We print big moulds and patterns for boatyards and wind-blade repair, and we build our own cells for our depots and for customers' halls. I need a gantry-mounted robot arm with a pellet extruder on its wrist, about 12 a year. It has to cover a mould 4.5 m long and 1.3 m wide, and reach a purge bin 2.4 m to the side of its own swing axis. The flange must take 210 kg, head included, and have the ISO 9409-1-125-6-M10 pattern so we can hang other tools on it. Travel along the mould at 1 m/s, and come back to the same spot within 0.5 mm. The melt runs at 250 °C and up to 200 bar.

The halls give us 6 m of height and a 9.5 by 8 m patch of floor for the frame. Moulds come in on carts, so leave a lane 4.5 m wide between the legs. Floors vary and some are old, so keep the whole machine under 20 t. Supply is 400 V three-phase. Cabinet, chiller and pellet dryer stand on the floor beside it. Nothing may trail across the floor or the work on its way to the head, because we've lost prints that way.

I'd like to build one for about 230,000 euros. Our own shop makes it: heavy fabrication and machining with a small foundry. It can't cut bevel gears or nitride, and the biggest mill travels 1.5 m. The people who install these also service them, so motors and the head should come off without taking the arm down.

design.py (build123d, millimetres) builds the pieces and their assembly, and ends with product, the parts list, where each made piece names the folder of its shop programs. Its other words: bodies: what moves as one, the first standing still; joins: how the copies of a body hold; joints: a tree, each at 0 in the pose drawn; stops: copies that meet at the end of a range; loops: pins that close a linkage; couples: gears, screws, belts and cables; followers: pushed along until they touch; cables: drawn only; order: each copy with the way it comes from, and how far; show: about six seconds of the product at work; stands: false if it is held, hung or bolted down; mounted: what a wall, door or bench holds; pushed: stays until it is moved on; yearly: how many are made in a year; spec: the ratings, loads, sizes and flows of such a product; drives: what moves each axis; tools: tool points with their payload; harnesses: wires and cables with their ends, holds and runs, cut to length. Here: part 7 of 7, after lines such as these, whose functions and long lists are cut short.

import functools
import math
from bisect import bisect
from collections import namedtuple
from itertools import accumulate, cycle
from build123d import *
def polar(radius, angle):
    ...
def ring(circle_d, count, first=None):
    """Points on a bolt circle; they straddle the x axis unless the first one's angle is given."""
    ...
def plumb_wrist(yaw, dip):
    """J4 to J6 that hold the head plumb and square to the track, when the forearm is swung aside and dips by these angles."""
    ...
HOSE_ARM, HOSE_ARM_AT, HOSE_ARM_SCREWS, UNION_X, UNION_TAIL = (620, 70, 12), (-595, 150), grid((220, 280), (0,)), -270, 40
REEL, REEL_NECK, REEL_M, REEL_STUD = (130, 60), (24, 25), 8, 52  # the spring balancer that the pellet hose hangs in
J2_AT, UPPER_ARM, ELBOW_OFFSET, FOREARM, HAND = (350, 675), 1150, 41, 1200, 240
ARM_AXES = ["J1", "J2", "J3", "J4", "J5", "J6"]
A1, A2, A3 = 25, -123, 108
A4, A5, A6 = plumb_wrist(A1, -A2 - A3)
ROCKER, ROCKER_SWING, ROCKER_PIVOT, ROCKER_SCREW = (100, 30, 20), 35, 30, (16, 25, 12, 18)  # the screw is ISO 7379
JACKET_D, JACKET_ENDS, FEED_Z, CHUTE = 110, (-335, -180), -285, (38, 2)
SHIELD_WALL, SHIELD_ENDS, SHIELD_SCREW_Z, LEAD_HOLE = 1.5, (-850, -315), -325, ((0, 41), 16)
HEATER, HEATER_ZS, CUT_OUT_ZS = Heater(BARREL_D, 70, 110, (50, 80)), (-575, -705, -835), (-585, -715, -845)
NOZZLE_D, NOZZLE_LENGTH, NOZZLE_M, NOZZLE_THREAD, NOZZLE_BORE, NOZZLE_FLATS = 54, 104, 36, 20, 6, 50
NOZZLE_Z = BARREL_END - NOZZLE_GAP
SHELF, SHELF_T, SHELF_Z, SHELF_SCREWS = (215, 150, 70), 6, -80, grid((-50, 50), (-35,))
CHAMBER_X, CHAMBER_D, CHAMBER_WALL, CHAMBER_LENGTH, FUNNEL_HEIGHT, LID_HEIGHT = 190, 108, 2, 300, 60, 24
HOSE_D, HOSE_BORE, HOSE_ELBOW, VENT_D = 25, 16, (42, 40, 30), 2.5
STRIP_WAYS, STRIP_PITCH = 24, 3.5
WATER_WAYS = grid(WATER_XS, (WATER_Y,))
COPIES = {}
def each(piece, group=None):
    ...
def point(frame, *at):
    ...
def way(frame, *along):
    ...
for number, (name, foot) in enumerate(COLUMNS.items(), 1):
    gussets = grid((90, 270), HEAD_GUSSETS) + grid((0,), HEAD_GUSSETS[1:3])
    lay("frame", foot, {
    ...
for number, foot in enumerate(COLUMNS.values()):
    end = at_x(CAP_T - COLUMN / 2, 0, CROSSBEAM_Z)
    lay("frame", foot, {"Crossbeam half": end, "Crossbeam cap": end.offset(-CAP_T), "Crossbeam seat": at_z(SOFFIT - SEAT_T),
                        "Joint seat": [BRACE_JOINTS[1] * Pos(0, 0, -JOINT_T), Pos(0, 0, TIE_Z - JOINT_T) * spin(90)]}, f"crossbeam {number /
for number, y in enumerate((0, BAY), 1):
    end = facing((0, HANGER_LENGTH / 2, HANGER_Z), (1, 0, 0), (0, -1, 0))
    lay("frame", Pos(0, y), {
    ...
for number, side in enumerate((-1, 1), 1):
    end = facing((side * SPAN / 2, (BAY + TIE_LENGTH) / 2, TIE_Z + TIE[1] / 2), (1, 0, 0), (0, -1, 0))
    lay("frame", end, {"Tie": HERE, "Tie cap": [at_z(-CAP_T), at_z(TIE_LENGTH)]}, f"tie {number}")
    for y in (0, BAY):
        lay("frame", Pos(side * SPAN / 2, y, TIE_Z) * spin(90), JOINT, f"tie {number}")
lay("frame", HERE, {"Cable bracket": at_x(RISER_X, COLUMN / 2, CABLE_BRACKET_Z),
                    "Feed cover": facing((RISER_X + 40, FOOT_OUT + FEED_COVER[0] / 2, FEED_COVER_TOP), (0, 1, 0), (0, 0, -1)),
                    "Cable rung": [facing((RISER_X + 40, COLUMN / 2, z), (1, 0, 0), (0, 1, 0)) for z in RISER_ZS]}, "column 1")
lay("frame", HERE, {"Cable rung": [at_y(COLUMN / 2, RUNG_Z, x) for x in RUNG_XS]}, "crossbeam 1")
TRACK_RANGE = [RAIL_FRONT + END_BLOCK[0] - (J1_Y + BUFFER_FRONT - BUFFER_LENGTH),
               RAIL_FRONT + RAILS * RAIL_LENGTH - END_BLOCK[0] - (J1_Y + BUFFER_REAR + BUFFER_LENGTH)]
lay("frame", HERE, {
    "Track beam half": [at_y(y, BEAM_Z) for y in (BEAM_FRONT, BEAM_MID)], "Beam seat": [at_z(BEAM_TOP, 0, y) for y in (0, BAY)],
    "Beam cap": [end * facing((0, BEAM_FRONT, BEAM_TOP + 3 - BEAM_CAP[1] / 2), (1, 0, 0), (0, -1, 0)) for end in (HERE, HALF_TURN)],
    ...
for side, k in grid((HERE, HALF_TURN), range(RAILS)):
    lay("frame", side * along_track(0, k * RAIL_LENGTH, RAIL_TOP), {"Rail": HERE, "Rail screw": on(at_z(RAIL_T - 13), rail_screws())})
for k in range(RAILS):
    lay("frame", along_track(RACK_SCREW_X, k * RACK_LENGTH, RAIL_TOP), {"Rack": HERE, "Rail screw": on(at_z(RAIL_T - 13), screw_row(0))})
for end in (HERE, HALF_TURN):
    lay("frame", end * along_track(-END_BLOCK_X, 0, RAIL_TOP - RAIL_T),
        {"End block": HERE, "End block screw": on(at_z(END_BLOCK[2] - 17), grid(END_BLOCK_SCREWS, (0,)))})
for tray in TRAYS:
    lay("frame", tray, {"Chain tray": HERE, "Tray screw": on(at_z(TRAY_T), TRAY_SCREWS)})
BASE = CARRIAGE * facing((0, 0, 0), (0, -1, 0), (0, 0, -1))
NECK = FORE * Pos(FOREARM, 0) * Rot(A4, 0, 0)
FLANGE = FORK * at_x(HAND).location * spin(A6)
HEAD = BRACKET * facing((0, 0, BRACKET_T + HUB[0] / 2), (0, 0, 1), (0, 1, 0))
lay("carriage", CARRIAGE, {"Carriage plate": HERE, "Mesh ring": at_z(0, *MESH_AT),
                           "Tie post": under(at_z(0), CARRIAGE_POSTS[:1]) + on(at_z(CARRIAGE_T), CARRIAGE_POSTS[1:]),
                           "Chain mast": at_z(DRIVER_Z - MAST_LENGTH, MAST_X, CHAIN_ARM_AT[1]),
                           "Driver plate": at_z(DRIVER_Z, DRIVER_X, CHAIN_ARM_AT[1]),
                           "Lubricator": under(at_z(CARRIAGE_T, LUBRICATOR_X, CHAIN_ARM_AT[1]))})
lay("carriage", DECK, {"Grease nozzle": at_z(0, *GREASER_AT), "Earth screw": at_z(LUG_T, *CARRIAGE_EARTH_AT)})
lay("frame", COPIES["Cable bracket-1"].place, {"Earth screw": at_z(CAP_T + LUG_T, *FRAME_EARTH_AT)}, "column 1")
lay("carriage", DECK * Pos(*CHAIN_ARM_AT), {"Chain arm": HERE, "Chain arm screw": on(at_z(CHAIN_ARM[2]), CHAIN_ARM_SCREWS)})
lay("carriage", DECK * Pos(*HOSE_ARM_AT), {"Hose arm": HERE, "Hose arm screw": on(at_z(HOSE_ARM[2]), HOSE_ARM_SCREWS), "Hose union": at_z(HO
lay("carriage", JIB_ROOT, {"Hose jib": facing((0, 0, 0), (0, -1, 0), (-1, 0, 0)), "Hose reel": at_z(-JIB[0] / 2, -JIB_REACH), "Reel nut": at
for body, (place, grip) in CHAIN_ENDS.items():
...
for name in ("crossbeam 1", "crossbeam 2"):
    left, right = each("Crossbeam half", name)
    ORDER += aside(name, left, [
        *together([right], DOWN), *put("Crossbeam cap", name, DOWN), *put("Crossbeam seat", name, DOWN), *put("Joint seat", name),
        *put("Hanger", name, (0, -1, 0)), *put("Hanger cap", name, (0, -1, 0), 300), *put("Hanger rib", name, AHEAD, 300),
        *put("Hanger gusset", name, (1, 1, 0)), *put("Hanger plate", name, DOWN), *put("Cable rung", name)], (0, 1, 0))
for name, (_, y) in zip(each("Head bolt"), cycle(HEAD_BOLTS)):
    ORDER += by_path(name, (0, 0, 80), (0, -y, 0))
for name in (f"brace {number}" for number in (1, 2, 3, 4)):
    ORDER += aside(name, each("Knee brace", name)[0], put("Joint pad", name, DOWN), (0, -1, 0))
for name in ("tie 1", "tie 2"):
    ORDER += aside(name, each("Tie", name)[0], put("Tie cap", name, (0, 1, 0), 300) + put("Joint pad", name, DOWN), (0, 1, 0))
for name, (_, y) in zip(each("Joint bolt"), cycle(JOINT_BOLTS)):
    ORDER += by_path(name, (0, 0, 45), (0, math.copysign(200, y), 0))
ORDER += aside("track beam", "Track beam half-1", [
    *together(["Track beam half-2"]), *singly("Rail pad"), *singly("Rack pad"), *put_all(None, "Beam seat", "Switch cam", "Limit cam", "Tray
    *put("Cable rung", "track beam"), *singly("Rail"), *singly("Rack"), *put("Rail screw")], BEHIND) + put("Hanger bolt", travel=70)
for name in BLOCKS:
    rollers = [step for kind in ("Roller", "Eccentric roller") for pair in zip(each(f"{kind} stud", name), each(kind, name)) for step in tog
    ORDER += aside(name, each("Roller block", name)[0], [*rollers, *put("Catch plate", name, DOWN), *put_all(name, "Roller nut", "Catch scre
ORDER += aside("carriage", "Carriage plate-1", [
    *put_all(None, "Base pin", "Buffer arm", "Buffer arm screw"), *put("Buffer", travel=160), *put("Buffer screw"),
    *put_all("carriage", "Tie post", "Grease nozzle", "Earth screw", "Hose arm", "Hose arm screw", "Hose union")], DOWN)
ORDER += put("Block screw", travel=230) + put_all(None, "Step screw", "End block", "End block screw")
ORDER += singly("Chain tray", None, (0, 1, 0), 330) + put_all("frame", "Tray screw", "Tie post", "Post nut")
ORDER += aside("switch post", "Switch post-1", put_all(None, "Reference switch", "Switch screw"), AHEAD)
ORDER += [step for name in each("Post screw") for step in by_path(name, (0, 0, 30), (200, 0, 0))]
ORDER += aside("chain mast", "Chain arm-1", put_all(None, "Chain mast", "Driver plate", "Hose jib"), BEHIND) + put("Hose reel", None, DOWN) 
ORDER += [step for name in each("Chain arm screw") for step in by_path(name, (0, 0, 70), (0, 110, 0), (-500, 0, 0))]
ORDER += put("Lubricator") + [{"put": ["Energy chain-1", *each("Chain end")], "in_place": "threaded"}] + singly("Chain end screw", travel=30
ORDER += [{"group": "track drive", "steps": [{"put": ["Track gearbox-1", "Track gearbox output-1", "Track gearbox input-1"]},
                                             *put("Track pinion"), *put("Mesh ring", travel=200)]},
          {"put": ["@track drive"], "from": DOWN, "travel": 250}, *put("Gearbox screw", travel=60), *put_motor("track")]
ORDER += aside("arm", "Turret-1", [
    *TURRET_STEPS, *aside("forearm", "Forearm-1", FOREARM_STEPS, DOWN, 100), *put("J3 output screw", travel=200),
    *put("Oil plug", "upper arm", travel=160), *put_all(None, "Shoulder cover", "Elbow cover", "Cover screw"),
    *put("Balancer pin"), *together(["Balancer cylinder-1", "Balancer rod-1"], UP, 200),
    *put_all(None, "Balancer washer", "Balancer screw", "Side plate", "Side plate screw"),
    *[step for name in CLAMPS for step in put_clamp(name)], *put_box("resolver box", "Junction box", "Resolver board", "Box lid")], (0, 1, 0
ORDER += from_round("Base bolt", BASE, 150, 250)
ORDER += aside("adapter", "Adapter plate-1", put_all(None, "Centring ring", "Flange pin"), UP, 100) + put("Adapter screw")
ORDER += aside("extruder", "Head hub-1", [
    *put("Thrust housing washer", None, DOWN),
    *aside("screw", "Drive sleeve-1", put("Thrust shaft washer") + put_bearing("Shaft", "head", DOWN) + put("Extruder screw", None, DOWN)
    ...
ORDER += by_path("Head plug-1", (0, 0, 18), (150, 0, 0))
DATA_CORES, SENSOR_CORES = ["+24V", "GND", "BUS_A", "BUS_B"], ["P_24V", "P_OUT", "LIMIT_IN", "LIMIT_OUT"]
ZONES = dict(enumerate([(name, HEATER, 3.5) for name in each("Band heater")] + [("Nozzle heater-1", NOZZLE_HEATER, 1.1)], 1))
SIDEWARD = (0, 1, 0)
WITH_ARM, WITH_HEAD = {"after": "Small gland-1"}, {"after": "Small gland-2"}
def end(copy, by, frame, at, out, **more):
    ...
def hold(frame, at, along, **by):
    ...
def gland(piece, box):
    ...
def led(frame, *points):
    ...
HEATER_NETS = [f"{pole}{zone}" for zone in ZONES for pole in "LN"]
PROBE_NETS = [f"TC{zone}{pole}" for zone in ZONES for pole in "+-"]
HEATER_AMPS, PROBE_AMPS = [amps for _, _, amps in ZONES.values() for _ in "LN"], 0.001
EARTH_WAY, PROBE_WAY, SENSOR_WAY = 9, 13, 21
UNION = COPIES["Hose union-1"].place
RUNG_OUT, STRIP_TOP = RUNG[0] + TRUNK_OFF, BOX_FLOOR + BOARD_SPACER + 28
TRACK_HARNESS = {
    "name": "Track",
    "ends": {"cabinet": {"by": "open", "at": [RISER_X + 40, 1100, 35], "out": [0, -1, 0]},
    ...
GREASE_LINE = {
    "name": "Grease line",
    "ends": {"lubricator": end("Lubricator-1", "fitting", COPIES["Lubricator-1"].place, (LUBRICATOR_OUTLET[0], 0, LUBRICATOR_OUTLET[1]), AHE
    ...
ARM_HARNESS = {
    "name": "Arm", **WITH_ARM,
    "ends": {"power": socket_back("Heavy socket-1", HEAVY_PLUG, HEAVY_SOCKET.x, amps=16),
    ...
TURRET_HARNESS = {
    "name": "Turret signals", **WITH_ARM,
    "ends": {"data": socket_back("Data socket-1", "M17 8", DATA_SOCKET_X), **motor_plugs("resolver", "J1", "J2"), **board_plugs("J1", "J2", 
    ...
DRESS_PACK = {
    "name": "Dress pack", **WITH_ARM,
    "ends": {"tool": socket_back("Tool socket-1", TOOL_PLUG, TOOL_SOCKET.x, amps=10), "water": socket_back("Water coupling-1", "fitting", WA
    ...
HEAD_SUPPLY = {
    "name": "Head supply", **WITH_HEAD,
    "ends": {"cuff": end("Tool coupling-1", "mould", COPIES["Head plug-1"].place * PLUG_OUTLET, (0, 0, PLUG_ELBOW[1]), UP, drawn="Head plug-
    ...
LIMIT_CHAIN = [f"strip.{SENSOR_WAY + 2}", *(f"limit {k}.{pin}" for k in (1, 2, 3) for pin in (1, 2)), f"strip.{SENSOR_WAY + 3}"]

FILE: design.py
HEATER_LEADS = {
    "name": "Heater leads", "after": "Nozzle heater-1",
    "ends": {**{f"zone {zone}": end(name, "lead", COPIES[name].place, (0, size.d / 2 + 6, size.cap[1]), UP, row=way(HEAD, *AHEAD), pitch=2.5)
                for zone, (name, size, _) in ZONES.items()},
             "sensor": end("Pressure sensor-1", "lead", COPIES["Pressure sensor-1"].place, (5, 0, 19), AHEAD),
             **{f"limit {k}": end(name, "lead", COPIES[name].place, (8, 0, 15), AHEAD) for k, name in enumerate(each("Cut-out"), 1)},
             "strip": end("Terminal strip-1", "spring", HEAD_BOX, (-12, 0, STRIP_TOP), BEHIND, row=way(HEAD_BOX, *SIDEWARD), pitch=STRIP_PITCH, **WITH_HEAD)},
    "holds": {"gland": gland("Small gland", "terminal box") | WITH_HEAD, "jacket": hold(HEAD, (*LEAD_HOLE[0], JACKET_ENDS[0] - 15), UP),
              **{name: hold(HEAD, (-30, 36, z + 20), UP) for name, z in zip(("middle", "low", "tip"), HEATER_ZS)}},
    "runs": [{"via": ["strip", 90, "gland"], "cover": "sleeve"},
             {"via": ["gland", 538, *led(HEAD, (-15, 115, -40), (0, 85, -125), (*LEAD_HOLE[0], JACKET_ENDS[1] + 5), (*LEAD_HOLE[0], -250)), "jacket"], "cover": "grey conduit 10"},
             ["jacket", 149, "zone 1"], {"via": ["jacket", 217, *led(HEAD, (-26, 35, -440)), "middle"], "cover": "grey sleeve"},
             ["middle", 131, "low", 131, "tip", 80, *led(HEAD, (-42, 20, -850)), "sensor"],
             ["middle", 80, "zone 2"], ["low", 80, "zone 3"], {"via": ["tip", 95, "zone 4"], "cover": "grey sleeve"},
             ["jacket", 250, *led(HEAD, (-36, 22, -440)), "limit 1"], ["middle", 158, "limit 2"], ["low", 158, "limit 3"]],
    "wires": [*[[net, f"strip.{k + 1}", f"zone {k // 2 + 1}.{k % 2 + 1}", f"0.75 mm2 PTFE {('brown', 'blue')[k % 2]}", HEATER_AMPS[k]] for k, net in enumerate(HEATER_NETS)],
              *[["PE", f"strip.{EARTH_WAY + k}", f"zone {zone}.3", "0.75 mm2 PTFE green-yellow"] for k, zone in enumerate(ZONES)],
              *[[net, f"strip.{PROBE_WAY + k}", f"zone {k // 2 + 1}.{k % 2 + 4}", f"AWG26 PTFE type J {('black', 'white')[k % 2]}", PROBE_AMPS] for k, net in enumerate(PROBE_NETS)],
              *[[net, f"strip.{SENSOR_WAY + k}", f"sensor.{k + 1}", f"AWG26 PTFE {('red', 'grey')[k]}", 0.02] for k, net in enumerate(SENSOR_CORES[:2])],
              *[[net, start, finish, "AWG26 PTFE orange", 0.3]
                for net, start, finish in zip(("LIMIT_IN", "LIMIT_12", "LIMIT_23", "LIMIT_OUT"), LIMIT_CHAIN[::2], LIMIT_CHAIN[1::2])]],
}
HARNESSES = [TRACK_HARNESS, GREASE_LINE, ARM_HARNESS, TURRET_HARNESS, DRESS_PACK, HEAD_SUPPLY, HEATER_LEADS]
# The pellet hose is 4.5 m long from the head to the union, with its slack in a bight behind the turret
KNOT, CORD_TOP = (-900, 30, 2990), point(COPIES["Hose reel-1"].place, 0, 0, -REEL_NECK[1] - REEL[0])
HOSE_START = HEAD_SUPPLY["ends"]["dryer"]
CABLES = [
    {"d": HOSE_D, "finish": "black rubber", "through": [
        ["head", HOSE_START["at"], [-v for v in HOSE_START["out"]]], ["head", (-710, -350, 2000), (-1, 3, 6)], ["carriage", (-880, 0, 2900), (-1, 2, 8)],
        ["carriage", KNOT, (-2, 3, 1)], ["carriage", (-1160, 750, 2900), (-3, 10, 0)], ["carriage", (-1280, 1330, 3150), (1, 0, 4)],
        ["carriage", (-1020, 800, 3400), (4, -10, 1)], ["carriage", point(UNION, 0, 0, -HOSE_ARM[2] - UNION_TAIL), UP]]},
    {"d": 10, "finish": "white plastic", "through": [["carriage", at, [b - a for a, b in zip(KNOT, CORD_TOP)]] for at in (KNOT, CORD_TOP)]},
]


# ================================================================ At work
def printing(track, ahead, aside):
    """The axes for a nozzle that is shifted so far on its layer."""
    x, y, depth = point(BASE.inverse() * NECK, 0, 0, 0)
    out, down = math.hypot(x + ahead, y + aside) - J2_AT[0], depth - J2_AT[1]
    span, forearm = math.hypot(out, down), math.hypot(FOREARM, ELBOW_OFFSET)
    lift = math.degrees(math.atan2(down, out) + math.acos((span ** 2 + UPPER_ARM ** 2 - forearm ** 2) / (2 * span * UPPER_ARM)))
    elbow, yaw = polar(UPPER_ARM, lift), math.degrees(math.atan2(y + aside, x + ahead))
    dip = math.degrees(math.atan2(down - elbow[1], out - elbow[0]) + math.atan2(ELBOW_OFFSET, FOREARM))
    angles = (yaw, -lift, lift - dip, *plumb_wrist(yaw, dip))
    return {"track": round(track), **{axis: round(angle - drawn, 1) for axis, angle, drawn in zip(ARM_AXES, angles, (A1, A2, A3, A4, A5, A6))}}


# One bead round the wall of a mould, 2.6 m long and 1.5 m wide.
SHOW = [{"move": printing(1300 * (1 - along), 400 * across ** 2, 750 * across) | {"screw": 90 * k}, "seconds": 0.35, "steady": True}
        for k, (along, across) in enumerate(ring(2, 20, 18), 1)]

product = {
    "name": "Inverted six-axis arm with pellet extruder on an overhead track",
    "yearly": 12,
    "pieces": PIECES,
    "bodies": BODIES,
    "joins": JOINS,
    "joints": JOINTS,
    "stops": [{"joint": "track", "at": at, "between": [f"Buffer-{k}", f"End block-{k}"]} for k, at in enumerate(TRACK_RANGE, 1)]
    + [{"joint": "rocker", "at": side * ROCKER_SWING, "between": ["Stop rocker-1", "Rocker block-1"]} for side in (-1, 1)],
    "loops": [{"between": ["balancer rod", "upper arm"], "at": point(EAR, 0, 0, 0), "axis": way(EAR, *UP)}],
    "couples": COUPLES,
    "followers": [{"joint": "rocker", "between": ["Stop rocker-1", "Turret-1"], "pushed": True}],
    "drives": DRIVES,
    "tools": [{"on": "Tool flange-1", "at": point(FLANGE, 0, 0, 0), "payload_kg": 210}],
    "harnesses": HARNESSES,
    "cables": CABLES,
    "order": ORDER,
    "show": SHOW,
    "stands": False,  # it works inside the fence of its cell, whose gates are in the stop circuit
    "mounted": each("Anchor") + each("Levelling pad"),
    "spec": {"grams": 17_500_000,  # an estimate for the whole machine; the arm alone weighs about 1100 kg
             "volts": 400, "hot": dict.fromkeys(each("Band heater") + each("Nozzle heater"), 250), "mates": [["Tool flange-1", "PCD 125"]],
             "loads": [{"in": "Barrel-1", "bar": 200}],
             "flows": [{"of": "pellets", "in": point(HEAD, CHAMBER_X, 0, SHELF_Z + CHAMBER_LENGTH / 2), "out": point(HEAD, 0, 0, NOZZLE_Z - NOZZLE_LENGTH + 5)},
                       {"of": "water", **{side: point(HEAD, *at, JACKET_ENDS[1]) for side, at in zip(("in", "out"), WATER_WAYS)}}]},
}
